Hello,

We are a garden tool brand and want to add a robotic lawn mower for private lawns of up to 3,000 m². You would design it, and a contract manufacturer would build about 15,000 a year. It is a premium product: cut and life outdoors come before cost, but the price of assembly still counts.

It should cut 28 cm wide with 185 W of cutting power, run 2.5 hours on a charge, and keep the lawn short with ten hours' work a day. The owner sets the cutting height by hand, from 25 to 55 mm in at least ten steps. It must climb 40%.

It has to work with the boundary wire and charging station that we already sell. The station's tongue is an oval of 96 x 16 mm, centred 136 mm above the ground. Two sprung contacts at its tip, 52 mm apart, press with 5 N each and supply 33.6 V at up to 7 A. The mower may arrive up to 40 mm to one side.

Keep it within 850 x 600 x 300 mm and 16 kg, so that it fits the station's roof and one person can carry it with one hand. It stays outside from spring to autumn, in sun and rain (IPX4), and must show our two colours without paint.

Safety follows IEC 60335-2-107. It must notice an obstacle from any side, and stop cutting when somebody lifts it or presses a stop button on top. Owners replace blunt blades without tools. Dealers change the battery with one screwdriver.

Please send us your proposal with the reasons behind it.

Regards,
Product management, garden robots

The designer's answer:

**What the lawn and the hill ask for**

1. **Area.** At 0.48 m/s and 0.28 m the mower sweeps 485 m² an hour, or about 1,200 m² on a 2.5 hour charge. Recharging takes about an hour (194 Wh at some 200 W). Ten hours a day then give about 3,400 m² of path, a little more than the lawn. Random paths are enough, because several days fill the gaps.

2. **Load cases.** I design for 14 kg, so 137 N.
   - Hill: 40% needs 51 N, plus about 13 N of rolling resistance on grass.
   - Carrying: 140 N on the grip, upward or to the rear.
   - Set down hard: five times the weight, 700 N, shared by two wheels.

**Steering without a steering motor**

3. **Two driven wheels and two casters.** A steered front wheel would need a steering motor besides the drive, while two driven wheels steer by their difference in speed and turn on the spot. The driven wheels are 244 mm over their lugs. Each needs 64 N x 0.122 m / 2 = 3.9 N m on the hill. The planetary gear motors give 4.5 N m rated, 9 peak, at 38 rpm.

4. **Wheel shaft.** A further bearing in the motor mount sits 42 mm inside the wheel's middle. A hard landing gives 350 N x 42 mm on a 12 mm shaft, about 87 MPa.

5. **Casters.** Each arm is one bent 12 mm rod on one side of the wheel. A fork would need more pieces and collect grass on both sides.

**A cutter that moves while the dock contacts stay still**

6. **One rigid 280 mm blade, driven directly.** Two small blades side by side would leave an uncut strip, or need a longer deck to stagger them. 185 W at 3,150 rpm is 0.56 N m. The blade is stamped 42CrMo4 with four ground edges, so it can reverse and share the wear.

7. **Blade change.** A hand nut clamps the blade. Because the spindle reverses, two spring tabs lock the nut with square pawls 2.2 mm deep. The pawls move along the axis, so torque does not lift them. Two fingers press the tabs to free the nut.

8. **The cutter rises, not the chassis.** Raising the chassis would carry the charging contacts up to 30 mm away from the tongue, while the funnel tolerates only 8 mm in height. So motor, cup and deck slide together on an 8 mm rod in two bushes. A second rod in a slot only stops rotation.

9. **Height drive.** A knob and a 34-tooth pinion turn a 102-tooth ring by 105°. Three ramps on the ring lift three arms of the cup evenly. Lifting 25 N by 40 mm over 315° of knob takes 0.18 N m, or 5 N at the knob's rim, before friction and detents. The ramps rise at about 18°, too steep to trust friction, so two leaf springs hold each of the 15 levels.

**Feeling a knock or a lift**

10. **A floating hood.** A bumper strip at the nose would miss the sides, and lifting would need switches of its own. The whole hood therefore stands on four sprung posts. It shifts 6 mm in any direction until two bosses meet rings on the cover, and rises 8 mm. Magnets and Hall sensors read both movements. A wire rope in each post keeps its spring squeezed by 3.5 mm, 13 N, so the hood does not wobble while driving.

11. **Grip and stop button.** The grip swings 12° against two light springs before the wheels leave the ground, and a magnet reports it. The stop switch is in series with a relay's coil. The relay cuts all three motors off and lays them on a brake resistor, without the processor.

**Keeping water out of a box full of holes**

12. **One sealed chassis under the hood.** Tub and cover squeeze a 4 mm sponge cord to 2.6 mm. Seventeen screws hold them, one of them at the tail, where the handle pulls. A rubber bellows closes the gap round the moving cutter. Lip seals close the wheel and knob shafts.

13. **Battery.** 2.5 hours from 194 Wh allows 78 W on average. The pack lies between the casters behind its own gasketed cover. Two screws come out, and the cover's rear edge slides from under two washers.

14. **Docking.** An oval funnel in the nose narrows to a throat of 106 x 20 mm and catches the tongue up to 44 mm off centre. The contacts behind it are 42 mm wide, because the hood that carries the funnel can give way sideways.

**Cables**

15. The blade motor's leads have a loop for the height travel. Leads to the cover have service loops, so they can be plugged in while it is held over the tub. Forks keep the side leads off the gear.

**Making**

- Hood, top panel, bumpers, funnel, cover, knob, wheel caps: ASA, injection moulded. It keeps its colour in the sun. A separate top panel gives the second colour without paint. At 15,000 a year the moulds pay; a thermoformed hood could not carry its ribs and bosses.
- Tub, deck, motor cup, handle, grip, battery cover: PP-GF30, moulded, for stiffness and indifference to water. The tub's mould has two slides for the drive holes.
- Carrier plate, hand nut, motor mounts: PA6-GF30, moulded.
- Cam ring, post plungers and post heads: acetal. Pinion, caster halves and post caps: PA6. Wheels: PP. All moulded.
- Contacts and detent springs: stamped. Caster arms: bent rod, zinc plated. Wheel hubs: sintered stainless steel.
- Gaskets and fascia: cut from sheet. Bellows and boots: moulded EPDM.
- Bought: motors, battery, display, bearings, shaft seals, stop switch, M8 connector, screws.

**Assembly**

1. Fit vent, guide rods, battery (not yet plugged) and battery cover to the tub.
2. Build both wheel drives, lower them into the tub and screw them to its walls from outside.
3. Fit bellows, cam ring, pinion, detents and knob shaft, then lower the cup with its motor.
4. From below add deck, carrier plate, blade and hand nut, then the casters.
5. Add the boards. Dress the cover, plug its leads in, the battery last, screw it down and push on the knob.
6. Fit posts and wheels, then the hood with panel and funnel, then the bumpers.
7. Plug in the console and lay it in its recess, where two magnets hold it.

For service the console lifts out by hand, and with the hood off a rod through the wheel pushes its cap off. Caster wheels are welded and post ropes swaged, so dealers replace these as units.

**Check against the brief**

The model does not yet have the changes that this table asks for before release: it still has the grip and its fixings sized for 140 N and a hood that leaves the wheels uncovered, and it lacks a tilt sensor, a seal at the blade motor's shaft and UV-stabilised grades of PP and PC.

| Target | Verdict |
|---|---|
| 28 cm cut | Met, 280 mm |
| 185 W at the blade | Met by the motor's rating. It has no fan, so it must reduce its load when hot; long heavy cuts to be tested |
| 2.5 h a charge | To be tested; holds if the average stays at 78 W |
| 3,000 m² | To be tested; about 3,400 m² of path a day if a charge lasts 2.5 h |
| 25 to 55 mm, ten steps | Met, 20 to 60 mm in 15 levels |
| 40% slope | Torque met, 3.9 of 4.5 N m; grip of the lugs on wet grass to be tested |
| Size | Met, 730 x 540 x 270 mm |
| 16 kg, one-hand carrying | Mass met, 14 kg. One-hand carrying not met: the grip is sized for 140 N, hardly more than the weight, so a jerk could break it and drop the mower. Before release, grip, handle, cover and all the screws between them and the tub must bear four times the weight, 4 x 137 = 548 N, which may cost thicker walls. Still to be worked out are pins, walls, screws and above all the grip's two lugs: they stop its swing 10 mm behind the pins, while the hand pulls 20 mm behind them, so they take twice the load; all are to be tested |
| Docking 40 mm off | Funnel catches 44 mm. The throat leaves the tongue 5 mm and the hood gives about 13 mm there, 6 at its front ring and 7 more 234 mm further ahead, as it can turn by some 12 mm in 380. The contacts are therefore 42 mm wide, 2 x (13 + 5) = 36 mm and 3 mm to spare at each side; at 14 mm wide they would reach only 7 mm to each side and could miss by 11; to be tested |
| Your boundary wire | Two boundary sensors at the front posts; to be tested with your signal |
| Obstacle from any side | Not met at the wheels. The hood shifts 6 mm any way, but a narrow obstacle can enter the open wheel arches unnoticed. Before release the hood must reach down outside the wheels, which may take some of the 600 mm allowed in width. Its new sides and the bumpers below them have still to be worked out: the wheel caps reach 259 mm from the middle, and the hood must clear them by more than the 6 mm that it shifts; to be tested |
| IPX4 | To be tested; at the caster stems only the bearings' own seals keep water out. None is specified yet where the blade motor's shaft leaves the motor, so the motor must be ordered with one |
| Life outdoors, ten hours a day | Not shown. Nearly three charges a day wear the battery: its loss of capacity, and the life of gears, bearings and shaft seals, have to be worked out. The PP of wheels, handle and grip and the PC of the console's window and fascia must be UV-stabilised grades, which are not specified yet |
| Two colours, no paint | Met |
| IEC 60335-2-107 | Not met yet. Lift and knock sensors and stop circuit are provided. The tilt sensor that the standard also asks for is missing and must be added to the main board; stopping time and probes to be tested |
| Blade without tools | Met |
| Battery with one screwdriver | Two screws, with the cutter at its lowest; drawing the pack out over the deck is to be tested |
| Cost | Not costed |

**Trade-offs that I accept**

- The height gear has 0.8 mm of backlash, because heat and damp may take up an estimated 0.6 mm. It feels loose when cold and dry.
- At the highest cut only 3 mm remain between the deck's ribs and the tub. Packed grass there must be cleaned out.
- The floating hood costs four posts with many small pieces, in exchange for sensing all round, once it also covers the wheels.

design.py (build123d, millimetres) builds the pieces and their assembly, and ends with product, the parts list, where each made piece names the folder of its shop programs. Its other words: bodies: what moves as one, the first standing still; joins: how the copies of a body hold; joints: a tree, each at 0 in the pose drawn; stops: copies that meet at the end of a range; couples: gears, screws, belts and cables; followers: pushed along until they touch; rolls: how it runs on the floor; springs: their two ends; cables: drawn only; order: each copy with the way it comes from, and how far; show: about six seconds of the product at work; along: threaded on before the wire is fixed; bends: pressed aside as the other moves; limbs: a latch, tab or flap that bends as part of its piece; yearly: how many are made in a year; spec: the ratings, loads, sizes and flows of such a product; drives: what moves each axis; tools: tool points with their payload. Part 1 of 4:

FILE: design.py
"""Robotic lawn mower, 730 x 540 x 270, 28 cm cut. The nose points to -y; the blade turns about z."""
import math
from functools import cache

from build123d import *


WALL = 3
DRAFT = 1
CORNER_R, ROOT_R = WALL / 2, 1.2  # in the inside corners of the mouldings, and at the roots of their bosses and ribs
SHUT_OFF = 3.5  # an edge leans this much where the halves of its mould shut on each other
GATE_SINK = 0.8  # room for the vestige of a gate that faces another piece
SCREWS = {2.2: (4.2, 1.8), 2.9: (5.5, 2.4), 3.5: (6.6, 2.9), 4.2: (8, 3.5), 4.8: (9.1, 4)}  # screws for plastics: head diameter and height
PILOT = {2.2: 1.7, 2.9: 2.3, 3.5: 2.8, 4.2: 3.3, 4.8: 3.8}

# Axes
AXLE_Y, WHEEL_R, TRACK = 58, 122, 474
SWIVEL_X, SWIVEL_Y, TRAIL, CASTER_R = 102, -262, 34, 44
BLADE_Z, BLADE_TURN, HEIGHT_TRAVEL = 40, 33, 40  # level 8 of 15; the cut runs from 20 to 60
KNOB_Y, LEVELS, KNOB_STEP = 136, 15, 22.5
LIFT, BUMP = 8, 6  # the hood rises 8 on its posts, and a knock shifts it 6 on their springs

# Hood. The left half of the bumpers' lip in plan (x, y, radius), and the waist crease above it (y, z, tucked in by)
PLAN = [(0, -486, 262), (223.5, -270, 200), (271, -93, 600), (270, 110, 400), (255, 189, 100), (215, 272, 25), (184, 288, 60), (156, 311, 50), (0, 381, 363)]
WAIST = [(-384, 138, 0), (-374, 137, 0), (-346, 135, 0), (-295, 137, 0), (-231, 143, 0), (-160, 151, 0), (-112, 160, 1), (-70, 186, 4), (-30, 228, 10), (12, 251, 14), (58, 258, 15),
         (104, 250, 13), (146, 226, 8), (190, 188, 2), (227, 180, 1), (258, 177, 0), (276, 177, 0), (291, 178, 0), (308, 179, 0), (324, 180, 0), (339, 181, 0), (346, 181, 0)]
# Sections of its roof: y, crown, x and z of the spine's edge, x and z of the spine's foot, height at ROOF_HALF
ROOF = [(-400, 142, 60, 136, 84, 128, 104), (-360, 160, 86, 152, 108, 141, 116), (-320, 175, 110, 164, 131, 150, 126), (-280, 189, 130, 173, 150, 155, 136), (-240, 202, 148, 182, 167, 161, 144),
        (-200, 215, 163, 191, 182, 167, 151), (-160, 228, 177, 200, 196, 174, 159), (-120, 240, 189, 208, 208, 184, 171), (-80, 251, 198, 217, 217, 204, 196), (-40, 260, 198, 232, 218, 231, 231),
        (0, 264, 196, 247, 218, 251, 253), (40, 262, 196, 255, 218, 261, 264), (80, 257, 194, 255, 216, 261, 264), (120, 251, 182, 247, 206, 249, 251), (160, 244, 150, 230, 176, 226, 223),
        (200, 236, 138, 219, 166, 206, 193), (240, 225, 146, 206, 172, 195, 180), (280, 213, 152, 194, 178, 186, 172), (320, 200, 152, 184, 178, 177, 164), (360, 188, 152, 174, 178, 168, 156)]
ROOF_HALF, SKIRT_IN, SKIRT_DRAFT, BAND = 290, 4, 1.2, 35
HEM = [(-420, 77), (-70, 107), (190, 110), (288, 110), (305, 88), (380, 88)]  # y, z of the seam between hood and bumpers
ARCH_R, ARCH_X = 133, 212
OPENING = [(0, 32), (24, 45), (56, 96), (87, 152), (116, 218), (133, 272), (138, 315), (139, 365)]  # round the console
OPENING_DROP, SILL_Z = 9, 100
HOOD_RIBS = [(-352, 95), (-318, 135), (-243, 180), (-165, 190), (-128, 198), (-82, 170), (228, 200), (256, 215), (296, 260)]  # y on the skirt, heading
RIB_DEPTH = 7
PANEL = [(0, -332, 280), (84, -312, 26), (181, -77, 60), (191, 30, 500), (187, 122, 14), (131, 178, 12), (0, -40, 51)]
PANEL_T, PANEL_GAP = 2.5, 0.3
PANEL_SCREWS = [(60, -280), (150, -70), (140, 125)]
HOOD_GATE, GATE_RELIEF_D = (0, 0), 9  # the panel is relieved over it
DOCK_Z, DOCK_OVAL, DOCK_THROAT, DOCK_THROAT_Y = 136, (95, 19), (53, 10), -354
DOCK_SCREW, DOCK_TAB_Z = (102, -334), DOCK_Z + WALL / 2
FRONT_BUMPER_Z, REAR_BUMPER_Z, FRONT_BUMPER_END, REAR_BUMPER_END, BUMPER_LEDGE = 40, 64, -70, 192, 6
BUMPER_FACE, BUMPER_WALL = 1.2, 2.5
NOSE_SCREW = (0, -372, 85)
FRONT_BRACKET, REAR_BRACKET = (246, -86, 150, 190), (226, 205, 158, 205)  # x, y, z of the screw, and the way the bracket opens
FRONT_CLIPS, REAR_CLIPS = [-378, -335, -246, -141], [283, 337]  # y on the skirt
BUMPER_PADS = [(-384, -374), (-346, -325), (-296, -266), (-232, -198), (-156, -60)]

# Hood posts: x, y, height of the cap's seat, direction of its ears
POSTS = [(130, -252, 130, 90), (-130, -252, 130, 90), (166, 182, 165, 0), (-166, 182, 165, 0)]
POST_H, POST_WELL_D, POST_WELL_H, POST_EAR = 41, 19, 19, 16
PLUNGER_R = 9.2
SPIGOT_R, SPIGOT_BARB = 4.28, 0.2  # the bump spring's end coils are wound open onto it, past the barb
POST_LUG = (4.8, 7.6, 2.4, 1.5)  # from, to, width, height; two lugs keep a post's head from turning with its screw
ROPE_D, NIPPLE, NIPPLE_SEATS = 1.2, (3, 3), (-12.5, 27)  # a wire rope with a swaged stop at each end ties each head to its plunger, and keeps the spring squeezed
HOOD_MAGNETS, MAGNET_BOSS_D = [(0, -120, 216), (-96, 80, 237)], 14  # their bosses hang in two rings on the cover, which stop the hood

# Tub and cover
FLOOR_Z = 96
RIM = [(-400, 102), (0, 152), (400, 152)]  # y, z of the tub's edge
RIM_Z, SEAL_GAP, SEAL_H = RIM[-1][1], 2.6, 4  # the foam seal is squeezed by 35%
RIM_RIB, RIM_RIB_H = ((208.5, -44), (208.5, 146)), 14  # stiffens the cover over the seal, between two far screws
TUB = [(0, -326, 24), (30, -358, 8), (108, -349, 200), (170, -292, 8), (158, -280, 6), (158, -236, 6), (211, -226, 44), (211, 155, 14), (140, 155, 24), (140, 208, 11), (159, 208, 7), (159, 283, 12), (0, 366, 318)]
TUB_HALF = TUB[6][0]
SIDE_STEP_X, SIDE_STEP_END, SIDE_STEP_Z = 195, 4, 112
MOTOR_BOX, MOTOR_BOX_Z = [(166, 8, 4), (209.8, 8, 4), (209.8, 108, 4), (166, 108, 30)], 90
TAIL_Y, TAIL_SLOPE, TAIL_BLEND = 7, [(253, FLOOR_Z), (292, 110)], 14  # the tail rises on a cone about this centre, and runs out level under the handle
FINGER_ROOM, FINGER_WINDOW = [(77, 316, 3), (60, 299, 8), (0, 312, 250)], 76  # behind the grip the rear wall stands back
TUB_RIM = [*TUB[:-1], (117.3, 304.7, TUB[-1][2]), *FINGER_ROOM]
NOSE_RECESS, VENT, VENT_D = [(62, -366, 2), (40, -312, 4), (-40, -312, 4), (-62, -366, 2)], (-26, -327), 28
NOSE_NOTCH = (27, 39, -355, -349, 2)
WELLS, WELL_D = [(161, -208, 110), (119, 164, 118)], 24
SMALL_WELLS, SMALL_WELL_D = [(46, -311), (46, -296), (0, 222)], 7
FLOOR_MARKS = [(71, 208)]  # raised rings of the moulded warning signs
SHELF, SHELF_Z = [(130, 150), (193, 150), (193, 207, 2), (213, 207, 10), (208, 234, 14), (150, 273), (130, 273)], 148
SHELF_RIBS = [((140, 182), (156, 182)), ((160, 155), (163, 172)), ((160, 209), (163, 192)), ((158, 209), (200, 209)), ((158, 230), (192, 230)), ((158, 251), (178, 251)), ((191, 209), (191, 236))]
COVER_SCREWS = [(84, -334), (146, -291), WELLS[0][:2], (199, -110), (199, -14), (146, 268)]
EAR_SCREWS = [(186, 166), (198, 226)]
TAIL_SCREW, TAIL_SEAT_Z, TAIL_BAY_D = (0, 282), 147, 22  # it holds the cover's rear edge on the seal, and stands under the console in a bay of the drain
BATTERY, BATTERY_Y = (116, 132, 42), -202  # 24 cells 18650, 8 in series and 3 in parallel
BATTERY_LEAD, BATTERY_LEAD_D = (30, -152), 20  # the lead's XT60 plug, 15.7 x 8.1, passes this hole
HATCH = [(0, -293), (42, -293, 4), (54, -285, 5), (73, -285, 7), (73, -119, 7), (0, -119)]
HATCH_SCREW, HATCH_POST = (65, -277), (65, -127)  # the rear edge slides under two washers that stay on their posts
HATCH_FOAM, HATCH_Z, BATTERY_Z = 3, FLOOR_Z + WALL + 2, FLOOR_Z + 10
BAY_TOP = BATTERY_Z + BATTERY[2] + 0.5
CABLE_FORKS, FORK_Z = [(112, -60), (118, 5)], (130, 144)  # they keep the cables off the gear
DOME = [(62, -328, 14), (115, -286, 20), (115, -200, 100), (122, -150, 100), (122, 150, 10)]
DOME_TOP, DOME_NOSE_Z = 232, 153
DOME_SIDE = [(-345, 60), (170, 60), (170, 188), (100, DOME_TOP, 20), (-40, DOME_TOP, 60), (-100, 216, 100), (-285, DOME_NOSE_Z, 20), (-345, DOME_NOSE_Z)]
POD = [(30, 62, 12), (76, 152, 200), (107, 218, 200), (124, 265, 10), (0, 320, 262)]
PEDESTAL_Z = 249
LABEL_RECESS, LABEL_DEPTH = [(42, 154, 4), (69, 154, 4), (80, 175, 4), (42, 175, 4)], 0.4
HANDLE_R, HANDLE_Z, HANDLE_HALF, HANDLE_SKIRT_Z = (298, 325), 178, 127, 146
HANDLE_SEAT, BRIDGE_Z = RIM_Z + SEAL_GAP + WALL, 168  # a low wall ahead of the grip joins the handle's two ends
HANDLE_SCREW_R, HANDLE_SCREW_ANGLES = 307, (18.5, 22)
HANDLE_SCREWS = [(HANDLE_SCREW_R * math.sin(math.radians(a)), TAIL_Y + HANDLE_SCREW_R * math.cos(math.radians(a))) for a in HANDLE_SCREW_ANGLES]
HANDLE_RIB_R, HANDLE_RIB_Z = (264, 313), 140  # a rib between the two screws of each end ties the cover's flange to the console's recess
GRIP_HALF, GRIP_PROUD, GRIP_GAP = 80, 2.5, 0.5
GRIP_PIVOT, GRIP_PIN_D, GRIP_SWING = (301, 167), 6, 12  # y and z; the grip swings up before the wheels leave the ground
GRIP_LUG, GRIP_LUG_W, GRIP_LUG_Z, GRIP_SPRING_Z, GRIP_MAGNET = (87.5, 310.6), 8.4, 162, (160.6, 172), (6, 2)  # each lug bears a spring and stops the swing; the left one carries a magnet
CONTACT_X, CONTACT_Y, CONTACT_T, CONTACT_W = 26, -315, 1, 42
CONTACT_LEGS, CONTACT_HOLE_X, CONTACT_HOLE_D = [21, (-90, 2), 26], 8, 4.3
STUD_SLEEVE = (4.2, 8, WALL)  # a brass sleeve in the cover's wall bears the clamping force of each charging joint
RAIN_PINS = [(7, 36), (-7, 36)]  # in the tip of the hood's opening
STOP, STOP_Z = [(0, 20, 30), (50, 97, 5), (-50, 97, 5)], (235, 256)
STOP_PIVOT_Y, STOP_PIN, STOP_HINGE_SCREW = 10, (4, 38), (34, 3.85)  # the button is hinged well ahead of its cap, so that a press anywhere on it works the switch
STOP_ARM, STOP_ARM_TOP, STOP_TOE_Y = (22, 25.6), [(-14, 238), (10, 241), (40, 244), (62, 244)], -12
STOP_SPRING_AT, STOP_SWITCH_Y, STOP_PUSH_Z = (25, 85), 72, 236.3
STOP_SWING = math.degrees(math.asin((STOP_Z[0] - DOME_TOP) / (STOP[1][1] - STOP_PIVOT_Y)))  # until its rear edge meets the cover

# Console, in its own tilted frame
CONSOLE_AT, CONSOLE_TILT, CONSOLE_H, CONSOLE_SEAM = (0, 243, 203), 17, 24, -8
CONSOLE = [(90, -46, 16), (114, 34, 16), (0, 66, 330), (-114, 34, 16), (-86, -64, 28), (-36, -64, 22), (-18, -46, 26)]
FASCIA = [(62, -36, 4), (66, -6, 4), (88, -6, 4), (96, 27, 5), (14, 50, 250), (-60, 40, 4), (-57, -4, 4), (-35, -9, 14), (-30, -36, 4)]
FOIL_T = 1
SCREEN_AT, SCREEN, DISPLAY = (14, 2), (74, 52), (80, 60, 8)
PAD_AT, PAD_D, PAD_SWITCH_R = (-61, -34), 44, 13
KEYS = [(78, -28, 15, 15), (-42, 12, 20, 22), (74, 12, 20, 22)]  # x, y, width, length
MAT_T, KEY_TRAVEL = 2, 0.8
KEY_RIB, MAT_SQUEEZE = (1.5, 2.7), 0.3  # a closed rib round each key presses the mat on the board, and seals it
SEAM_CORD, SEAM_IN, SEAM_TONGUE = 1.5, 1.3, (1.1, 0.5)  # a tongue on the lower shell squeezes a sponge cord in the upper one by a third
CONSOLE_SCREWS, CONSOLE_BOARD_Z, CONSOLE_CABLE = [(63, -35), (-24, -35), (72, 33), (-72, 33)], -12, (30, -33)
CONSOLE_GROMMET, CONSOLE_MAGNETS, KEEPER = (30, -29), [(68, 8)], (16, 1)
CABLE_WELL, CABLE_WELL_Z, CABLE_ENTRY, DRAIN_W = (-36, 44, 198, 244), 161, (-26, 208), 12  # rain runs from the well out at the back
PLUG_THREAD, PLUG_BEND, PLUG_ARM = 6.5, 19, 24  # the cord's angled plug and its socket are M8, IEC 61076-2-104

# Cutting unit; heights of what rises with the blade are from its underside
BLADE = (280, 32, 2)
BLADE_RIB, BLADE_PIN_X, BLADE_EDGE = (22, 126, 12, 2), 48.5, 70  # the rib's top from, to, width, height; length of each ground edge
BLADE_BORE, BLADE_PIN_D, BLADE_LAND, BLADE_BEVEL = 12.5, 8, 0.3, 30
DISC_R, DISC_Z, DISC_T = 148, 12, 2.5
HORN_AT, HORN_R, HORN_SPAN, WING_AT, WING_R, WING_SPAN = (26.5, 31), 12, (-85, 40), (58, 50), 32, (229, 264)
TAB_R, TAB_Z, TAB_END, TAB_SWING = (40, 52), (0.4, 2.9), 126, 5  # two spring tabs; pressed toward the disc, they lift their pawls out of the nut
PAWL_R, PAWL_W, PAWL_DEPTH, PAWL_ANGLE = 27.8, 3.2, 2.2, 102  # square flanks along the axis: neither torque nor speed lifts them
NUT_R, NUT_FLANGE, NUT_TEETH, NUT_H = 31, 3.6, 24, 11
DECK = [(153, 153, 152), (153, -20, 300), (126, -262)]
DECK_EDGE = [(0, -216, 70), (62, -186, 80), (102, -172, 70), (152, -190, 10), (205, -150), (205, 205)]
DECK_Z, DECK_RIM_Z = 18, -6
COMB = [(18, -203, -150, -195, -166), (54, -190, -143, -174, -158), (90, -175, -123, -160, -142), (126, -177, -104, -165, -122)]  # x; root from, to; tip from, to
COMB_W = 18
SKIDS, SKID_H = [(-85, 85, 100, 200), (150, 200, -100, 100), (-200, -150, -100, 100)], 0.8  # where the rim's foot stands proud
DECK_RIBS, DECK_RING_R, DECK_RIB_H, DECK_RIB_END = 24, 58, 12, (146, 7)  # on top: they keep the deck off the disc when it is knocked
DECK_DRAIN_R, DECK_SLEEVE = 52, (5.3, 7, 7)  # steel sleeves bear the clamping force of the motor's screws
BLADE_MOTOR_D, BLADE_MOTOR_H, BLADE_MOTOR_PCD, SPINDLE_D, SPINDLE_FLATS = 70, 66, 52, 20, 17
CUP_R, CUP_Z, ARM_Z, ARM_NOSE_R = 41, (DECK_Z + WALL + 1, 140), 112, 4.5
DECK_PAD_R, BELLOWS_T, FLANGE_T, MOTOR_RING = 33.5, 0.8, 1.2, (62, 1.5)  # round the pad, cup and deck squeeze the bellows' flange to 1
CHIMNEY_R, CHIMNEY_Z, COLLAR_R, CUFF_H = 58, 116, (44, 46.8), 8
CLAMP_R, CLAMP_SCREW_R, CLAMP_SCREWS, TOP_FLANGE_R = (48, 56.6), 52, (30, 90, 150), 55.3  # two half rings squeeze the bellows' upper flange to 1; screwed from inside the tub
GUIDE_X, GUIDE_D, GUIDE_L, BUSH_D = 52, 8, 100, 10
GUIDE_SLOT = (10.4, 8.2)  # the left rod guides in two bushes; the right one runs in a slot and only keeps the cup from turning
GUIDE_FLOAT = 1  # the cover holds the right rod's top in a slot, with this room to either side
MODULE, RING_TEETH, PINION_TEETH, GEAR_Z = 2, 102, 34, (104, 112)
PINION_GATE = 8.8
BACKLASH = 0.8  # at 70 C and damp, ring and pinion take up 0.6 of it
CAM_R, ARMS, RETAINER_R, RETAINERS = 68, (30, 150, 270), 109.5, (55, 125, 270)
KNOB_SWING = (LEVELS - 1) * KNOB_STEP
CAM_SWING = KNOB_SWING * PINION_TEETH / RING_TEETH
KNOB_D, KNOB_Z = 70, (251, 266)
SHAFT_D, SHAFT_JOURNAL_D, SHAFT_Z = 12, 10, (112, 128, 225.5, 251, 262)  # foot, three shoulders, top
SHAFT_END_D, SHAFT_FLAT, SHAFT_CHAMFER = 9, 7.5, 0.8  # both ends are knurled
DETENT_R, DETENT_T, DETENT_W, DETENT_LEGS, DETENT_HOLES = 25, 0.8, 10, [21, (-5, 3.2), 27, (-40, 3.2), 2, (90, 3.2), 4], (5, 16)
DETENT_X, DETENT_Z, DETENT_HOLE_D, DETENT_FREE, NOTCH = -54.4, 119.1, 3.8, 3.4, (3.6, 3)  # two leaves of 9 N each; a notch's half width and depth

# Drives and casters
WHEEL_W, LUGS, LUG_H, CAP_D = 35, 20, 4, 184  # tread and disc are one moulding
GEARBOX_X, GEARBOX_D, GEARBOX_PCD, GEAR_MOTOR_L = 190, 45, 38, 92
MOUNT, MOUNT_R, MOUNT_SCREWS, GASKET_T, GASKET_SQUEEZE = (69, 45), 5.5, (29, 17), 1.5, 0.3
MOUNT_HOLE_D, MOUNT_COLLAR_D = 24.8, 6.2
HUB_L, HUB_FLATS, HUB_SPIGOT_D, AXLE_D, AXLE_FLAT = 16, 24, 16, 12, 10.5
HUB_PLAY = 0.3  # across the flats, between hub and wheel
CAP_BEAD, PUSH_HOLES = 0.7, (76, 6)  # a rod through either hole of the wheel pushes the cap off
CASTER_W, ARM_D, ARM_BEND, ARM_SIDE, ARM_OVER_Z = 50, 12, 12, 33, 84
ARM_TAP, ARM_DRILL = (5, 16), (4.2, 19)  # M5 in both ends: diameter and depth
BEARING, BEARING_SEAT = (12, 24, 6), 23.92  # 6901-2RS
SWIVEL_BEARINGS_Z, CASTER_BEARING_Z, CASTER_COLLAR, SWIVEL_WELL_D = (99, 112), 12, (16, 3), 52

COLLAR_BORE, SPACER_BORE = 11.97, 12.2

# Boards
BOARD_T = 1.6
MAIN_BOARD, MAIN_BOARD_AT, MAIN_BOARD_SCREWS = (256, 92), (0, 204, 133), [WELLS[1][:2], (105, 236)]
MAIN_BOARD_REST = (-22, 212)  # a post under its middle
SENSOR_BOARD, SENSOR_HALL_Y, SENSOR_HOLES_Y, SENSOR_Z, SENSOR_SOCKET = (24, 62), -24, (-5, 26), 104, (0, 15)
HALL_BOARD, HALL_CHIP_Y, HALL_HOLES_Y, HALL_SOCKET = (14, 36), -14, (-5, 13), (0, 4)
HALL_SENSORS = [(*HOOD_MAGNETS[0][:2], 200, 90), (*HOOD_MAGNETS[1][:2], 224, 0), (84.5, 301, 149, 0)]  # x, y, z, heading: under the hood's two magnets and the grip's
SOCKETS = {"left sensor": 101, "left wheel": 81, "battery": 58, "blade": 38, "blade sensors": 20, "stop": -12, "rain": -20, "rear hood": -30, "front hood": -43, "dock": -57, "right wheel": -81, "right sensor": -101}  # along the main board's front edge
REAR_SOCKETS = {"grip": 10, "console": -54}


# ---------------------------------------------------------------- Shapes that many pieces use

def lean(degrees):
    return math.tan(math.radians(degrees))


def both(points):
    """Points of the left side and their twins on the right."""
    return [(s * p[0], *p[1:]) for p in points for s in ((1, -1) if p[0] else (1,))]


def symmetric(half):
    """A whole outline from its left half."""
    return [*half, *((-p[0], *p[1:]) for p in reversed(half) if p[0])]


def polar(r, degrees):
    return r * math.cos(math.radians(degrees)), r * math.sin(math.radians(degrees))


def rectangle(x0, x1, y0, y1, r=0):
    return [(x0, y0, r), (x1, y0, r), (x1, y1, r), (x0, y1, r)]


def outline(corners, grow=0.0):
    """A closed line through corners (x, y, radius), moved outward by grow."""
    if sum(a[0] * b[1] - a[1] * b[0] for a, b in zip(corners, [*corners[1:], corners[0]])) < 0:
        corners = corners[::-1]
    spots, bends = [Vector(c[0], c[1]) for c in corners], []
    for k, corner in enumerate(corners):
        come, go = (spots[k] - spots[k - 1]).normalized(), (spots[(k + 1) % len(spots)] - spots[k]).normalized()
        turn = math.atan2(come.cross(go).Z, come.dot(go))
        out = Vector((come + go).Y, -(come + go).X).normalized()
        tip = spots[k] + out * (grow / math.cos(turn / 2))
        r = max(corner[2] + grow * math.copysign(1, turn), 0.3) if len(corner) > 2 and corner[2] else 0
        reach = r * math.tan(abs(turn) / 2)
        bends.append((tip - come * reach, tip - out * math.copysign(r / math.cos(turn / 2) - r, turn), tip + go * reach, r))
    edges = []
    for (start, middle, end, r), following in zip(bends, [*bends[1:], bends[0]]):
        edges += [Edge.make_three_point_arc(start, middle, end)] if r else []
        edges.append(Edge.make_line(end, following[0]))
    return Wire(edges)


def stack(corners, *levels):
    """An outline lofted through levels (z, grow)."""
    return Solid.make_loft([Pos(0, 0, z) * outline(corners, grow) for z, grow in levels], ruled=True)


def drafted(corners, root, tip, draft=DRAFT, grow=0.0):
    """An outline that stands at height root and narrows toward tip."""
    return stack(corners, (root, grow), (tip, grow - abs(tip - root) * lean(draft)))


def peg(d, root, tip, at=(0, 0), draft=0.6):
    """A boss or a core pin, d across at its root."""
    plane = Plane((at[0], at[1], root), x_dir=(1, 0, 0), z_dir=(0, 0, math.copysign(1, tip - root)))
    return Solid.make_cone(d / 2, d / 2 - abs(tip - root) * lean(draft), abs(tip - root), plane) if draft else Solid.make_cylinder(d / 2, abs(tip - root), plane)


def rod(d, z0, z1, at=(0, 0)):
    return peg(d, z0, z1, at, 0)


def pilot(screw, mouth, floor, at=(0, 0)):
    """The cored hole in which a screw cuts its thread."""
    return peg(PILOT[screw] + 0.1, mouth, floor, at)


def rib(a, b, tip, root, t=1.6):
    """A wall from a to b, t thick at its free edge."""
    a, b = Vector(*a), Vector(*b)
    side = Vector(-(b - a).Y, (b - a).X).normalized() * (t / 2)
    return drafted([(p.X, p.Y) for p in (a - side, b - side, b + side, a + side)], tip, root, -0.6)


def turned(profile, degrees=360):
    """A profile (r, z, radius) revolved about z."""
    return Solid.revolve(Plane.XZ * Face(outline(profile)), degrees, Axis.Z)


def across(profile, x0=-400, x1=400, grow=0.0):
    """A side view (y, z, radius) drawn out from x0 to x1."""
    return Solid.extrude(Plane.YZ.offset(x0) * Face(outline(profile, grow)), (x1 - x0, 0, 0))


def under(line, rise=0.0):
    """All that lies below a line (y, z) of the side view."""
    return across([*((y, z + rise) for y, z in line), (line[-1][0], -100), (line[0][0], -100)])


def height_on(line, y):
    (y0, z0, *_), (y1, z1, *_) = next(pair for pair in zip(line, line[1:]) if y <= pair[1][0])
    return z0 + (z1 - z0) * (y - y0) / (y1 - y0)


def twin(shape):
    return [shape, shape.mirror(Plane.YZ)]


def creases(part, *heights, inside=True):
    """The sharp inside edges of a part, or its sharp outside ones. With heights: only the level ones that lie there."""
    seen, found = {}, ShapeList()
    for face in part.faces():
        for edge in face.edges():
            if edge.length > 0.01 and (not heights or any(all(abs((edge @ t).Z - z) < 0.01 for t in (0, 0.3, 1)) for z in heights)):
                normal = face.normal_at(edge @ 0.5)
                other = seen.setdefault(edge, normal)
                if normal.get_angle(other) > 30 and (other.cross(normal).dot(edge % 0.5) > 0) == inside:
                    found.append(edge)
    return found


def rounded(solid, z, r=CORNER_R):
    """A core or a pocket whose edge at height z is round."""
    return solid.fillet(r, creases(solid, z, inside=False))


def rooted(solid, z, r=CORNER_R):
    """A boss or a well on a patch of the floor at height z, with a fillet round its root."""
    low, high = solid.bounding_box().min, solid.bounding_box().max
    stand = solid.fuse(drawn(Face(outline(rectangle(low.X, high.X, low.Y, high.Y), r + 1)), z - 1, z))
    return stand.fillet(r, creases(stand, z))


def roots(room, bosses):
    """The sharp edges at which bosses, cut from the room inside a shell, meet its wall."""
    edges = creases(room, inside=False)
    return [edge for boss in bosses for edge in edges if boss.is_inside(edge @ 0.5, 0.01)]


def chords(points):
    run = [0]
    for a, b in zip(points, points[1:]):
        run.append(run[-1] + math.dist(a[:2], b[:2]))
    return run


def disc(d):
    return Face(Wire.make_circle(d / 2))


def hexagon(flats):
    return Face(outline([polar(flats / math.sqrt(3), a) for a in range(0, 360, 60)]))


def d_section(d, flat):
    """A round with one flat, which faces +x."""
    x = flat - d / 2
    y = math.sqrt(d * d / 4 - x * x)
    return Face(Wire([Edge.make_three_point_arc((x, y), (-d / 2, 0), (x, -y)), Edge.make_line((x, -y), (x, y))]))


def drawn(face, z0, z1):
    return Solid.extrude(Pos(0, 0, z0) * face, (0, 0, z1 - z0))


def cored_seat(section, floor, mouth, land=5.5):
    """A seat that grips on a parallel land at its floor, and opens toward its mouth."""
    knee = floor + math.copysign(land, mouth - floor)
    rim = section.outer_wire()
    flare = 1 + abs(mouth - knee) * lean(0.7) / rim.distance_to((0, 0, 0))
    return drawn(section, floor, knee) + Solid.make_loft([Pos(0, 0, knee) * rim, Pos(0, 0, mouth) * rim.scale(flare, about=(0, 0, 0))], ruled=True)


def sector(profile, first, last):
    return turned(profile, last - first).rotate(Axis.Z, first)


def bent(legs, t, width):
    """A strip along x with its underside on z = 0: lengths, and bends (angle upward, inner radius) between them."""
    at, heading, low, high = Vector(0, 0), 0, [], []
    up = lambda angle: Vector(*polar(1, angle + 90))
    for leg in legs:
        if isinstance(leg, tuple):
            angle, r = leg
            r = r + t if angle > 0 else -r
            centre, turns = at + up(heading) * r, (heading, heading + angle / 2, heading + angle)
            low.append(Edge.make_three_point_arc(*(centre - up(a) * r for a in turns)))
            high.append(Edge.make_three_point_arc(*(centre - up(a) * (r - t) for a in turns)))
            at, heading = centre - up(turns[2]) * r, turns[2]
        else:
            end = at + Vector(*polar(leg, heading))
            low.append(Edge.make_line(at, end))
            high.append(Edge.make_line(at + up(heading) * t, end + up(heading) * t))
            at = end
    side = Face(Wire([*low, Edge.make_line(at, at + up(heading) * t), *high, Edge.make_line((0, t), (0, 0))]))
    return Solid.extrude(Plane.XZ.offset(-width / 2) * side, (0, -width, 0))


def gear_face(teeth, first):
    """Involute teeth of 20 degrees with backlash; one tooth points to the angle first."""
    pitch = MODULE * teeth / 2
    base, radii = pitch * math.cos(math.radians(20)), (pitch - 1.25 * MODULE, pitch, pitch + MODULE)
    involute = lambda r: math.tan(math.acos(min(base / r, 1))) - math.acos(min(base / r, 1))
    halves = [math.degrees((math.pi * MODULE / 4 - BACKLASH / 4) / pitch + involute(pitch) - involute(r)) for r in radii]
    edges = []
    for k in range(teeth):
        middle = first + k * 360 / teeth
        rising, falling = ([polar(r, middle + s * h) for r, h in zip(radii, halves)][::-s] for s in (-1, 1))
        edges += [Edge.make_three_point_arc(*rising), Edge.make_line(rising[2], falling[0]), Edge.make_three_point_arc(*falling), Edge.make_line(falling[2], polar(radii[0], middle + 360 / teeth - halves[0]))]
    return Face(Wire(edges))


def folds(foot_r, head_r, valley_r, crest_r, z0, z1, cuff, count, t):
    """The inside and the outside line of a bellows with a cuff at each end."""
    step = (z1 - z0 - 2 * cuff) / (2 * count)
    zigzag = [(crest_r if k % 2 else valley_r, z0 + cuff + k * step + land) for k in range(1, 2 * count) for land in (-0.3, 0.3)]
    inside = [(foot_r, z0), (foot_r, z0 + cuff), *zigzag, (head_r, z1 - cuff), (head_r, z1)]
    thick = t * math.hypot(crest_r - valley_r, step - 0.6) / (step - 0.6)
    return inside, [(r + (t + 0.4 if k in (0, 1, len(inside) - 2, len(inside) - 1) else thick), z) for k, (r, z) in enumerate(inside)]


# ---------------------------------------------------------------- Hood, top panel, bumpers and dock funnel

@cache
def roof(inset):
    """All below the hood's roof, moved in by inset."""
    sections = []
    for k, (y, crown, edge_x, edge_z, foot_x, foot_z, side_z) in enumerate(ROOF):
        before, after = ROOF[max(k - 1, 0)], ROOF[min(k + 1, len(ROOF) - 1)]
        flat = edge_x - 12
        frame = [Vector(0, y, crown + (crown - edge_z) * flat / (flat + 24)), Vector(edge_x, y, edge_z), Vector(foot_x, y, foot_z), Vector(ROOF_HALF, y, side_z)]
        normals = [Vector(a.Z - b.Z, 0, b.X - a.X).normalized() for a, b in zip(frame, frame[1:])]
        mitres = [Vector(0, 0, 1), *((a + b) / (1 + a.dot(b)) for a, b in zip(normals, normals[1:])), Vector(0, 0, 1 / normals[-1].Z)]
        slopes = [(after[i] - before[i]) / (after[0] - before[0]) for i in (1, 3, 5, 6)]
        top, edge, foot, side = (p - m * inset * math.hypot(1, s) for p, m, s in zip(frame, mitres, slopes))
        a, b, c, d = edge + (top - edge) * (12 / edge_x), edge + (foot - edge) * 0.4, edge + (foot - edge) * 0.6, foot + (side - foot) * 0.12
        base = Vector(ROOF_HALF, y, 0)
        summit = Vector(0, y, (top.Z + a.Z) / 2)
        half = [(summit, (top + a) / 2, a), (a, edge, b), (b, c), (c, foot, d), (d, side), (side, base)]
        other = [[Vector(-p.X, y, p.Z) for p in reversed(run)] for run in reversed(half)]
        runs = [*other, *half, (base, other[0][0])]
        sections.append(Wire([Edge.make_bezier(*run) if len(run) == 3 else Edge.make_line(*run) for run in runs]))
    return Solid.make_loft(sections)


def roof_z(x, y):
    return max(p.Z for p, _ in roof(0).find_intersection_points(Axis((x, y, 0), (0, 0, 1))))


@cache
def on_plan(y):
    """The point of the bumpers' lip at y on the left side, and the way inward from it."""
    if y in (WAIST[0][0], WAIST[-1][0]):
        return Vector(0, y), Vector(0, -math.copysign(1, y))
    side = outline(symmetric(PLAN))
    place = side.closest_points(Edge.make_line((0, y), (300, y)))[0]
    way = min(side.edges(), key=lambda e: e.distance_to(place)).tangent_at(place)
    inward = Vector(-way.Y, way.X)
    return place, inward * -math.copysign(1, inward.X)


def on_skirt(y, z, inset):
    place, inward = on_plan(y)
    return place + inward * (inset + (z - FRONT_BUMPER_Z) * lean(SKIRT_DRAFT)) + Vector(0, 0, z)


def skirt(inset, z0=20, z1=150):
    """The drafted wall of the bumpers, as a solid, moved in from their lip."""
    return stack(symmetric(PLAN), *((z, -inset - (z - FRONT_BUMPER_Z) * lean(SKIRT_DRAFT)) for z in (z0, z1)))


@cache
def flank(inset):
    """The hood's skirt up to the waist crease, and the band that leans in above it."""
    foot, crease, band, top = [], [], [], []
    for y, z, tuck in WAIST:
        place = on_plan(y)[0]
        home = (Vector(0, min(max(y, -130), 60)) - place).normalized()
        foot.append(on_skirt(y, 30, SKIRT_IN + inset))
        crease.append(on_skirt(y, z - 0.45 * inset, SKIRT_IN + tuck + inset))
        band.append(crease[-1] + home * BAND + Vector(0, 0, BAND + 3))
        top.append(Vector(band[-1].X, band[-1].Y, 330) + home * 5)
    run, wires = chords([tuple(on_plan(y)[0]) for y, _, _ in WAIST]), []
    for rail in (foot, crease, band, top):
        left = Edge.make_spline(rail, [(1, 0, 0), (-1, 0, 0)], parameters=run, scale=False)
        right = Edge.make_spline([Vector(-p.X, p.Y, p.Z) for p in rail[::-1]], [(-1, 0, 0), (1, 0, 0)], parameters=[run[-1] - s for s in run[::-1]], scale=False)
        wires.append(Wire([left, right]))
    wall = Solid.make_loft(wires, ruled=True)
    if inset < WALL:
        return wall
    return wall.fillet(WALL, [edge for edge in wall.edges() if all(edge.distance_to(p) < 0.01 for p in (crease[0], crease[-1]))])  # inside, the crease is round


@cache
def hood_body(inset):
    return roof(inset) & flank(inset)


def hood_z(x, y):
    return max(p.Z for p, _ in hood_body(0).find_intersection_points(Axis((x, y, 0), (0, 0, 1))))


@cache
def opening_stations():
    stations = [*((-x, y) for x, y in OPENING[:0:-1]), *OPENING]
    line = Edge.make_spline([Vector(*p) for p in stations], parameters=chords(stations))
    ways = [line.tangent_at(Vector(*p)) for p in stations]
    return [(Vector(x, y), Vector(way.Y, -way.X), roof_z(x, min(y, 355)) - OPENING_DROP) for (x, y), way in zip(stations, ways)]


def opening(*rails):
    """A solid through rails round the console opening: (outward, rise over the rim's edge), or (outward, None, level). Below the rim it leans in."""
    wires, run = [], chords([(p.X, p.Y) for p, _, _ in opening_stations()])
    for out, rise, *level in rails:
        points = []
        for p, n, z in opening_stations():
            reach = out - max(z - level[0], 0) * lean(SHUT_OFF) if level else out
            points.append(Vector(p.X + n.X * reach, p.Y + n.Y * reach * (p.Y < OPENING[-1][1]), level[0] if level else z + rise))
        wires.append(Wire([Edge.make_spline(points, parameters=run), Edge.make_line(points[-1], points[0])]))
    return Solid.make_loft(wires, ruled=True)


def console_well(grow=0.0):
    """The opening with its sloping rim; it runs down the rear wall to the sill."""
    return opening((grow, None, SILL_Z - grow), (grow, -grow / 2), (26 + grow, 18 - grow / 2), (28 + grow, None, 320))


def console_lip(t):
    """The back of that rim, t behind it, with the lip that hangs from it."""
    lip = opening((-5, None, SILL_Z + 20), (-5, -2 * t), (t - 0.2, -2 * t), (t, -0.55 * t), (26 + t, 18 - 0.55 * t), (28 + t, None, 325))
    tip, out, z = opening_stations()[len(OPENING) - 1]
    return lip.fillet(CORNER_R, lip.edges().sort_by_distance(tip + out * t + Vector(0, 0, z - 0.55 * t))[:1]) if t == WALL else lip


def wheel_arches(grow=0.0):
    r, a = ARCH_R + grow, SHUT_OFF
    foot = r / math.cos(math.radians(a)) + WHEEL_R * lean(a)
    profile = Wire([Edge.make_three_point_arc(polar(r, a), (0, r), polar(r, 180 - a)), *Wire.make_polygon([polar(r, 180 - a), (-foot, -WHEEL_R), (foot, -WHEEL_R), polar(r, a)], close=False).edges()])
    return twin(Solid.extrude(Plane((ARCH_X - grow, AXLE_Y, WHEEL_R), (0, 1, 0), (1, 0, 0)) * Face(profile), (200, 0, 0)))


def dock_oval(y0, y1, grow=0.0):
    """The funnel's outline drawn out along y, narrowing toward the back."""
    rims = [Plane((0, y, DOCK_Z), (1, 0, 0), (0, 1, 0)) * Wire([Edge.make_ellipse(*(v + grow - (y + 370) * lean(1) for v in DOCK_OVAL))]) for y in (y0, y1)]
    return Solid.make_loft(rims, ruled=True)


def on_hem(y):
    """A frame on the seam between hood and bumper; its y points inward."""
    inward = on_plan(y)[1]
    return Plane(on_skirt(y, height_on(HEM, y), SKIRT_IN), x_dir=(inward.Y, -inward.X, 0), z_dir=(0, 0, 1))


def tongues(places):
    """Where the hood's wall runs on below the seam."""
    return [tongue for y in places for tongue in twin(on_hem(y) * drafted(rectangle(-7.1, 7.1, -2, WALL + 2), 3, -6, SHUT_OFF))]


def slots(places):
    """They take the tongues. At the tail they notch the wall below the ledge, and lean."""
    found = []
    for y in places:
        outer, slope = (-0.25, lean(0.1)) if y < 0 else (-1, lean(SHUT_OFF))
        levels = [(z, (z + BUMPER_WALL) * slope) for z in (4, -7)]
        found += twin(on_hem(y) * Solid.make_loft([Pos(0, 0, z) * outline(rectangle(-7.3 - more, 7.3 + more, outer - z * lean(0.1), WALL + 0.8 + more)) for z, more in levels], ruled=True))
    return found


def ledge_frames(places, bracket):
    """Where a bumper's ledge widens: round each slot, and out to each bracket."""
    x, y, _, heading = bracket
    frames = [on_hem(place) * drafted([(-22, -2), (22, -2), (10, 6.5), (-10, 6.5)], 8, -12, 0.6) for place in places]
    frames.append(Pos(x, y) * Rot(0, 0, heading) * drafted([(-24, -14), (4, -7), (4, 7), (-24, 14)], 120, 90, 0.6))
    return [frame for one in frames for frame in twin(one)]


def hood_rib(y, heading):
    """A rib that climbs the skirt and runs out under the roof."""
    way, waist = Vector(*polar(1, heading)), height_on(WAIST, y)
    start = on_skirt(y, 0, -8)
    up = lambda reach, z: start + way * reach + Vector(0, 0, z)
    ceiling = lambda reach: roof_z(up(reach, 0).X, up(reach, 0).Y)
    edge = [up(0, 70), up(17.5, 70), up(20.5, waist - 8), up(46, min(ceiling(46) - RIB_DEPTH - 6, waist + 16)), up(76, ceiling(76) - RIB_DEPTH), up(80, 275), up(0, 275)]
    side = Vector(-way.Y, way.X)
    return Solid.make_loft([Wire.make_polygon([p + side * s * (0.45 + (p.Z - 80) * lean(0.55)) for p in edge]) for s in (-1, 1)], ruled=True)


def panel_seats():
    """Where the panel's bosses end, and its screws bear on the hood."""
    return [(x, y, round(roof_z(x, y)) - 11) for x, y in both(PANEL_SCREWS)]


def hood_hem(rise=0.0):
    return under(HEM, rise).cut(*(Pos(0, 0, rise) * tongue for tongue in tongues(FRONT_CLIPS + REAR_CLIPS)))


def post_lugs(play=0.0):
    near, far, w, h = POST_LUG
    return twin(drafted(rectangle(near, far + 6 * play, -w / 2, w / 2), -0.5, h + play, 2, play))


def bumper_screws():
    return [NOSE_SCREW, *both([FRONT_BRACKET[:3], REAR_BRACKET[:3]])]


def make_hood():
    ribs = [piece for place in HOOD_RIBS for piece in twin(hood_rib(*place))]
    hanging = [peg(14, z - WALL, z + 22, (x, y), -1) for x, y, z in panel_seats()]
    hanging += [peg(16, z + POST_H, z + POST_H + 24, (x, y), -1) for x, y, z, _ in POSTS]
    hanging += [peg(MAGNET_BOSS_D, z, 275, (x, y), -0.6) for x, y, z in HOOD_MAGNETS]
    with BuildPart() as room:
        add(hood_body(WALL))
        add(ribs, mode=Mode.SUBTRACT)
        fillet([edge for edge in roots(room.part, ribs) if flank(WALL).shell().distance_to(edge @ 0.5) > 0.02], 1)  # under the roof, where they are thickest
        add(hanging, mode=Mode.SUBTRACT)
        fillet(roots(room.part, hanging), ROOT_R)
        add(console_lip(WALL), mode=Mode.SUBTRACT)
        add([peg(8, z, 230, (x, y), -0.6) for x, y, z in bumper_screws()], mode=Mode.SUBTRACT)
        add(rib((0, NOSE_SCREW[1] - 10), (0, NOSE_SCREW[1] - 2), NOSE_SCREW[2], DOCK_Z), mode=Mode.SUBTRACT)
        add([peg(7, DOCK_TAB_Z, 180, at, -0.6) for at in both([DOCK_SCREW])], mode=Mode.SUBTRACT)
    with BuildPart() as hood:
        add(hood_body(0))
        add([hood_hem(), console_well(), dock_oval(-400, -335), *wheel_arches()], mode=Mode.SUBTRACT)
        add(room.part, mode=Mode.SUBTRACT)
        pilots = [pilot(4.2, z - 0.1, min(z + 32, hood_z(x, y) - 4.2), (x, y)) for x, y, z in bumper_screws()]
        pilots += [pilot(3.5, DOCK_TAB_Z - 1, DOCK_TAB_Z + 11.5, at) for at in both([DOCK_SCREW])]
        cups = [peg(8.4, z, z + 24, (x, y), -1) + rod(4, z - 5, z + 1, (x, y)) for x, y, z in panel_seats()]
        cups += [peg(11, z + POST_H + WALL, z + POST_H + 26, (x, y), -1) + rod(4.6, z + POST_H - 1, z + POST_H + 5, (x, y)) for x, y, z, _ in POSTS]
        cups += [Pos(x, y, z + POST_H) * Rot(0, 0, heading) * lug for x, y, z, heading in POSTS for lug in post_lugs(0.15)]
        magnets = [rod(10.1, z - 1, z + 3, (x, y)) + peg(8.8, z, round(roof_z(x, y)) - 4, (x, y), 1) for x, y, z in HOOD_MAGNETS]
        add([*pilots, *cups, *magnets], mode=Mode.SUBTRACT)
    return hood.part


def make_top_panel():
    with BuildPart() as below:
        add(roof(-PANEL_GAP))
        add([peg(7.6, z, z + 22, (x, y), -0.6) for x, y, z in panel_seats()], mode=Mode.SUBTRACT)
    with BuildPart() as panel:
        add(drafted(symmetric(PANEL), 150, 280, 0.6, 1))
        add(roof(-PANEL_GAP - PANEL_T), mode=Mode.INTERSECT)
        add(below.part, mode=Mode.SUBTRACT)
        add([pilot(3.5, z - 1, z + 11, (x, y)) for x, y, z in panel_seats()], mode=Mode.SUBTRACT)
        crown = roof_z(*HOOD_GATE)
        add(peg(GATE_RELIEF_D, crown + GATE_SINK + 0.1, crown - 1, HOOD_GATE, -45), mode=Mode.SUBTRACT)
    return panel.part


def brackets(place, inset):
    """Channels that rise from a bumper's ledge to the hood's bosses, open toward the inside. With inset: their room."""
    x, y, z, heading = place
    foot = height_on(HEM, y) - WALL - 1.2
    sections = []
    for level in (z - inset, foot - 20 * bool(inset)):
        half, mouth = 7.5 - inset + (z - level) * lean(DRAFT), 5.6 + 3 * inset + (z - level) * lean(SHUT_OFF)
        sections.append(Pos(0, 0, level) * outline(rectangle(-half, mouth, -half, half, 1 if inset else 2.4)))
    channel = Solid.make_loft(sections, ruled=True)
    return twin(Pos(x, y) * Rot(0, 0, heading) * (rounded(channel, z - inset, 0.8) if inset else channel))


def bumper_room(inset):
    return skirt(BUMPER_FACE + inset, 10, 160) & under(HEM, -inset)


def under_ledge(stretch):
    """The room inside a bumper, under one straight stretch of the seam; its upper edge is round."""
    with BuildPart() as room:
        add(skirt(BUMPER_FACE + BUMPER_WALL, 10, 160))
        (y0, z0), (y1, z1) = HEM[stretch:stretch + 2]
        add(under([(y, z0 + (z1 - z0) * (y - y0) / (y1 - y0)) for y in (HEM[0][0], HEM[-1][0])], -BUMPER_WALL), mode=Mode.INTERSECT)
        fillet(room.faces().sort_by(SortBy.AREA)[-2:].sort_by(Axis.Z)[-1].edges(), 1)
    return room.part


def bumper_span(z0, span):
    """The length of a bumper, as measured at the seam; its ends lean."""
    return drafted(rectangle(-300, 300, *span), z0 - 30, 170, SHUT_OFF, (HEM[1][1] - z0 + 30) * lean(SHUT_OFF) - 1)


def bumper(z0, span, room, bracket, clips, pads=()):
    """A wall with a lip outside its foot and a ledge inside its top, on which the hood stands."""
    with BuildPart() as strip:
        add(skirt(BUMPER_FACE, z0, 150))
        add(skirt(0, z0, z0 + 5))
        for first, last in pads:
            corners = [(p.X, p.Y) for p in (on_skirt(first, 0, 20), on_skirt(first, 0, -8), on_skirt(last, 0, -8), on_skirt(last, 0, 20))]
            pad = drafted(corners if corners[0][0] else symmetric([(0, first - 20), *corners[2:]]), z0, z0 + 14, 3) & skirt(-0.8, z0 - 3, z0 + 20)
            add(twin(pad) if corners[0][0] else pad)
        add(under(HEM), mode=Mode.INTERSECT)
        add(bumper_span(z0, span), mode=Mode.INTERSECT)
        add([skirt(BUMPER_LEDGE, 10, 160).cut(*ledge_frames(clips, bracket)), room], mode=Mode.SUBTRACT)
        add(slots(clips), mode=Mode.SUBTRACT)
        add(brackets(bracket, 0))
        add(brackets(bracket, BUMPER_WALL), mode=Mode.SUBTRACT)
        add([rod(4.6, z - 4, z + 1, (x, y)) for x, y, z in both([bracket[:3]])], mode=Mode.SUBTRACT)
    return strip.part


def make_front_bumper():
    x, y, z = NOSE_SCREW
    with BuildPart() as strip:
        add(bumper(FRONT_BUMPER_Z, (-420, FRONT_BUMPER_END), under_ledge(0), FRONT_BRACKET, FRONT_CLIPS, BUMPER_PADS))
        add(drafted(rectangle(-9, 9, y - 4, y + 8, 3), z - 7, z))
        add(drafted(rectangle(-9, 9, y - 9, y - 2), z - 7, height_on(HEM, y - 9)))
        add([peg(9.4, z - WALL, z - 10, (x, y), -1), rod(4.6, z - 5, z + 1, (x, y))], mode=Mode.SUBTRACT)
    return strip.part


def make_rear_bumper():
    (first, _), (last, _), inside = HEM[3], HEM[4], skirt(BUMPER_LEDGE)
    with BuildPart() as strip:
        add(bumper(REAR_BUMPER_Z, (REAR_BUMPER_END, 380), (under_ledge(2) & under(HEM, -BUMPER_WALL)) + under_ledge(4), REAR_BRACKET, REAR_CLIPS))
        slope = [edge for edge in strip.edges() if first < edge.center().Y < last and abs(edge.center().Z - height_on(HEM, edge.center().Y)) < 0.01]
        chamfer([edge for edge in slope if inside.is_inside(edge @ 0.5, 0.05)], 0.8)  # where the seam falls, the ledge would end in a knife edge
    return strip.part


@cache
def dock_rim():
    """How far forward the hood's face stands round the oval."""
    spots = [(DOCK_OVAL[0] * math.cos(k * math.pi / 10), DOCK_Z + DOCK_OVAL[1] * math.sin(k * math.pi / 10)) for k in range(20)]
    return [min(p.Y for p, _ in hood_body(0).find_intersection_points(Axis((x, 0, z), (0, -1, 0)))) for x, z in spots]


def dock_rail(oval, back, on_rim):
    points = []
    for k, rim in enumerate(dock_rim()):
        x, z = oval[0] * math.cos(k * math.pi / 10), oval[1] * math.sin(k * math.pi / 10)
        points.append(Vector(x, (rim if on_rim else DOCK_THROAT_Y + x * x / 500) + back, DOCK_Z + z))
    return Edge.make_spline(points, periodic=True, parameters=list(range(21)))

def make_dock_funnel():
    rim, inside, behind = ([v - less for v in DOCK_OVAL] for less in (0.7, 3, 0.5))
    rails = [dock_rail(rim, -0.6, True), dock_rail(inside, -0.6, True), *(dock_rail([v + more for v in DOCK_THROAT], back, False) for more, back in ((0, 0), (0.03, 1.2), (2.2, 3.2))), dock_rail(behind, 3.4, True)]
    with BuildPart() as funnel:
        add(Solid(Shell([Face.make_surface_from_curves(a, b) for a, b in zip(rails, [*rails[1:], rails[0]])])).fix())
        x, y = DOCK_SCREW
        with BuildPart(mode=Mode.PRIVATE) as tab:
            add(Plane((0, 0, DOCK_TAB_Z), (1, 0, 0), (0, 1, 0)) * drafted(rectangle(DOCK_OVAL[0] - 6.9, x + 7, 0, WALL), y - 7, y + 6, 0.6))
            front = dock_rim()[0] + 2.9
            web = Plane((0, 0, DOCK_TAB_Z), (1, 0, 0), (0, 1, 0)) * drafted(rectangle(DOCK_OVAL[0] - 7, DOCK_OVAL[0] + 2, 0, WALL), front, y - 6, 0.6, 0.2)
            ovals = [Plane((0, front + back, DOCK_Z), (1, 0, 0), (0, 1, 0)) * Wire([Edge.make_ellipse(behind[0] - 0.04 + back * lean(SHUT_OFF), behind[1] + back * lean(10))]) for back in (-1, 20)]
            add(web & Solid.make_loft(ovals, ruled=True))  # its outer edge leans
            stop = Plane((0, 0, DOCK_TAB_Z), (1, 0, 0), (0, 1, 0)) * drafted(rectangle(x - 2, x + 2, 0.1, WALL - 0.1), y - 6.5, y - 18)
            add(stop & hood_body(WALL))  # it bears on the back of the hood's wall
            add(drawn(Face(outline([(x - 2, y - 2, 1.9), (x + 2, y - 2, 1.9), (x + 2.2, y + 8), (x - 2.2, y + 8)])), DOCK_TAB_Z - 5, DOCK_TAB_Z + 1), mode=Mode.SUBTRACT)
        add(twin(tab.part))
    return funnel.part


# ---------------------------------------------------------------- Tub, cover, seal, handle and battery cover

def rim_z(y):
    return height_on(RIM, y)


def cover_seats():
    """Each screw of the cover: where it stands, and the height at which cover and tub meet there."""
    return [(x, y, round(rim_z(y)) + 1) for x, y in both(COVER_SCREWS + EAR_SCREWS)]


def sensor_places():
    return [Pos(x, y - SENSOR_HALL_Y, SENSOR_Z) for x, y, _, _ in POSTS[:2]]


def hall_places():
    """The three Hall boards hang under the cover, parts down."""
    return [Pos(x, y, z) * Rot(180, 0, heading) * Pos(0, -HALL_CHIP_Y, 0) for x, y, z, heading in HALL_SENSORS]


def board_holes(places, holes):
    return [(place * Pos(0, y)).position for place in places for y in holes]


def clamp_screws():
    return [polar(CLAMP_SCREW_R, a + turn) for turn in (0, 180) for a in CLAMP_SCREWS]


def post_ears(post):
    x, y, _, heading = post
    return [(x + dx, y + dy) for dx, dy in (polar(POST_EAR, heading), polar(-POST_EAR, heading))]


def detent_seats():
    return [Pos(0, KNOB_Y) * Rot(0, 0, turn) * Pos(DETENT_X, DETENT_R, DETENT_Z) for turn in (0, 180)]


def battery_bay():
    half_w, half_l = (size / 2 + 0.2 for size in BATTERY[:2])
    return rectangle(-half_w, half_w, BATTERY_Y - half_l, BATTERY_Y + half_l, 9)


def motor_screws():
    """y and z of the screws that hold a motor mount."""
    return [(AXLE_Y + i * MOUNT_SCREWS[0], WHEEL_R + k * MOUNT_SCREWS[1]) for i in (1, -1) for k in (1, -1)]


def along_axle(d, x0, x1, y=AXLE_Y, z=WHEEL_R, draft=0.0):
    return Plane((0, y, z), (0, 1, 0), (1, 0, 0)) * peg(d, x0, x1, draft=draft)


def finger_room(t):
    """The pocket in the tail, grown by t. It opens upward, and the wall round it thickens toward its foot."""
    (x0, y0, _), (x1, y1, _) = FINGER_ROOM[:2]
    plan, apron = symmetric([(2 * x0 - x1, 2 * y0 - y1), *FINGER_ROOM[1:]]), TAIL_SLOPE[1][1] + WALL
    spread = lambda z: t + (RIM_Z - z) * lean(0.6) * (1 if t else -1)
    room = stack(plan, *((z, spread(z)) for z in (apron - t, RIM_Z + 12)))
    return room if t else room & finger_window(280)


def finger_window(front, grow=0.0):
    """The pocket's mouth in the rear wall, drawn out to the back; its edges lean."""
    apron = TAIL_SLOPE[1][1] + WALL
    half = [(FINGER_WINDOW + grow - (RIM_Z - z) * lean(SHUT_OFF), z) for z in (apron - grow, RIM_Z + 12)]
    return Solid.extrude(Plane.XZ.offset(-front) * Face(outline(symmetric(half))), (0, 120, 0))


def tail_blends(t):
    """The round edges along both sides of the rising tail."""
    (r0, z0), (r1, z1), side = *TAIL_SLOPE, TUB[-2][0]
    along = lambda r: TAIL_Y + math.sqrt(r * r - (side - TAIL_BLEND / 2) ** 2)
    sections = []
    for y, z in ((along(r0) - 2, z0 - 9), (along(r1), z1), (along(r1) + 45, z1)):
        a, b, c = (Vector(side - TAIL_BLEND - 3 + dx, y, z + TAIL_BLEND + 2 + dz) for dx, dz in (polar(TAIL_BLEND + 4 - t, angle) for angle in (-85, -45, -5)))
        sections.append(Wire([Edge.make_three_point_arc(a, b, c), *Wire.make_polygon([c, (side + 8, y, c.Z), (side + 8, y, 80), (a.X, y, 80), a], close=False).edges()]))
    return twin(Solid.make_loft(sections, ruled=True))


def tub_pocket(corners, top, t, draft=2):
    """A hollow in the tub's underside, grown by t."""
    return drafted(corners, top + t, 80, -draft, t)


def tub_edge(corners, floor, t, top, grow):
    """A solid with walls at grow(z), moved in by t from its floor: its lower edge is bevelled outside, and round inside."""
    if t:
        return rounded(stack(corners, *((z, grow(z) - t) for z in (floor + t, top))), floor + t, CORNER_R + WALL - t)
    return stack(corners, (floor, grow(floor) - WALL), (floor + WALL, grow(floor + WALL)), (top, grow(top)))


def tub_hull(t):
    """The tub's walls, floor, side steps and tail as a solid, moved in by t."""
    (r0, z0), (r1, z1) = TAIL_SLOPE
    with BuildPart() as hull:
        add(tub_edge(symmetric(TUB), FLOOR_Z, t, RIM_Z + 10, lambda z: (z - RIM_Z) * lean(DRAFT)))
        add(twin(rounded(tub_pocket(rectangle(SIDE_STEP_X, 240, -250, SIDE_STEP_END, 2), SIDE_STEP_Z, t), SIDE_STEP_Z + t, CORNER_R + t)), mode=Mode.SUBTRACT)
        add(Pos(0, TAIL_Y) * sector([(r0 - 12, z0 - 12 * (z1 - z0) / (r1 - r0) + 1.06 * t), (r1 + 45, 80), (r1 + 45, z1 + t), (r1 - 0.2 * t, z1 + t, 60)], 50, 130), mode=Mode.SUBTRACT)
        add([*tail_blends(t), finger_room(t)], mode=Mode.SUBTRACT)
    return hull.part


def motor_boxes(t):
    return twin(tub_edge([(x, y, max(r, t and 5.5)) for x, y, r in MOTOR_BOX], MOTOR_BOX_Z, t, FLOOR_Z + 9, lambda z: (z - FLOOR_Z - 9) * lean(DRAFT)))


def tub_hollows(t):
    """The hollows in the floor, grown by t, each with the level that it rises from inside."""
    well = lambda d, top, at, draft=2: peg(d + 2 * t, top + t, 80, at, -draft)
    domed = lambda solid: rounded(solid, solid.bounding_box().max.Z, CORNER_R + t)
    shallow = [tub_pocket(NOSE_RECESS, FLOOR_Z + 3, t, 10), *(well(SWIVEL_WELL_D, FLOOR_Z + 2, at, 16) for at in both([(SWIVEL_X, SWIVEL_Y)]))]
    deep = [well(2 * CHIMNEY_R, CHIMNEY_Z, (0, 0), 0.7), *(well(WELL_D - 1, z, (x, y)) for x, y, z in both(WELLS))]
    on_floor = [*shallow, rounded(tub_pocket(symmetric(HATCH[1:-1]), HATCH_Z, t), HATCH_Z + t), *map(domed, deep), *(well(SMALL_WELL_D, FLOOR_Z + 9, at) for at in both(SMALL_WELLS))]
    return [*((hollow, FLOOR_Z + t) for hollow in on_floor), (domed(tub_pocket(battery_bay(), BAY_TOP, t, 1)), HATCH_Z + t)]


def tub_form(t):
    """The tub as a solid, moved in by t."""
    return tub_hull(t).fuse(*motor_boxes(t)).cut(*(hollow for hollow, _ in tub_hollows(t)))


def tub_room():
    """The inside of the tub, without its bosses."""
    with BuildPart() as room:
        add(tub_hull(WALL))
        fillet([edge for edge in creases(room.part, inside=False) if edge.center().Z < RIM_Z and not 200 < edge.center().Y < 250], CORNER_R)
        add(motor_boxes(WALL))
        add([rooted(hollow, level) for hollow, level in tub_hollows(WALL)], mode=Mode.SUBTRACT)
    return room.part
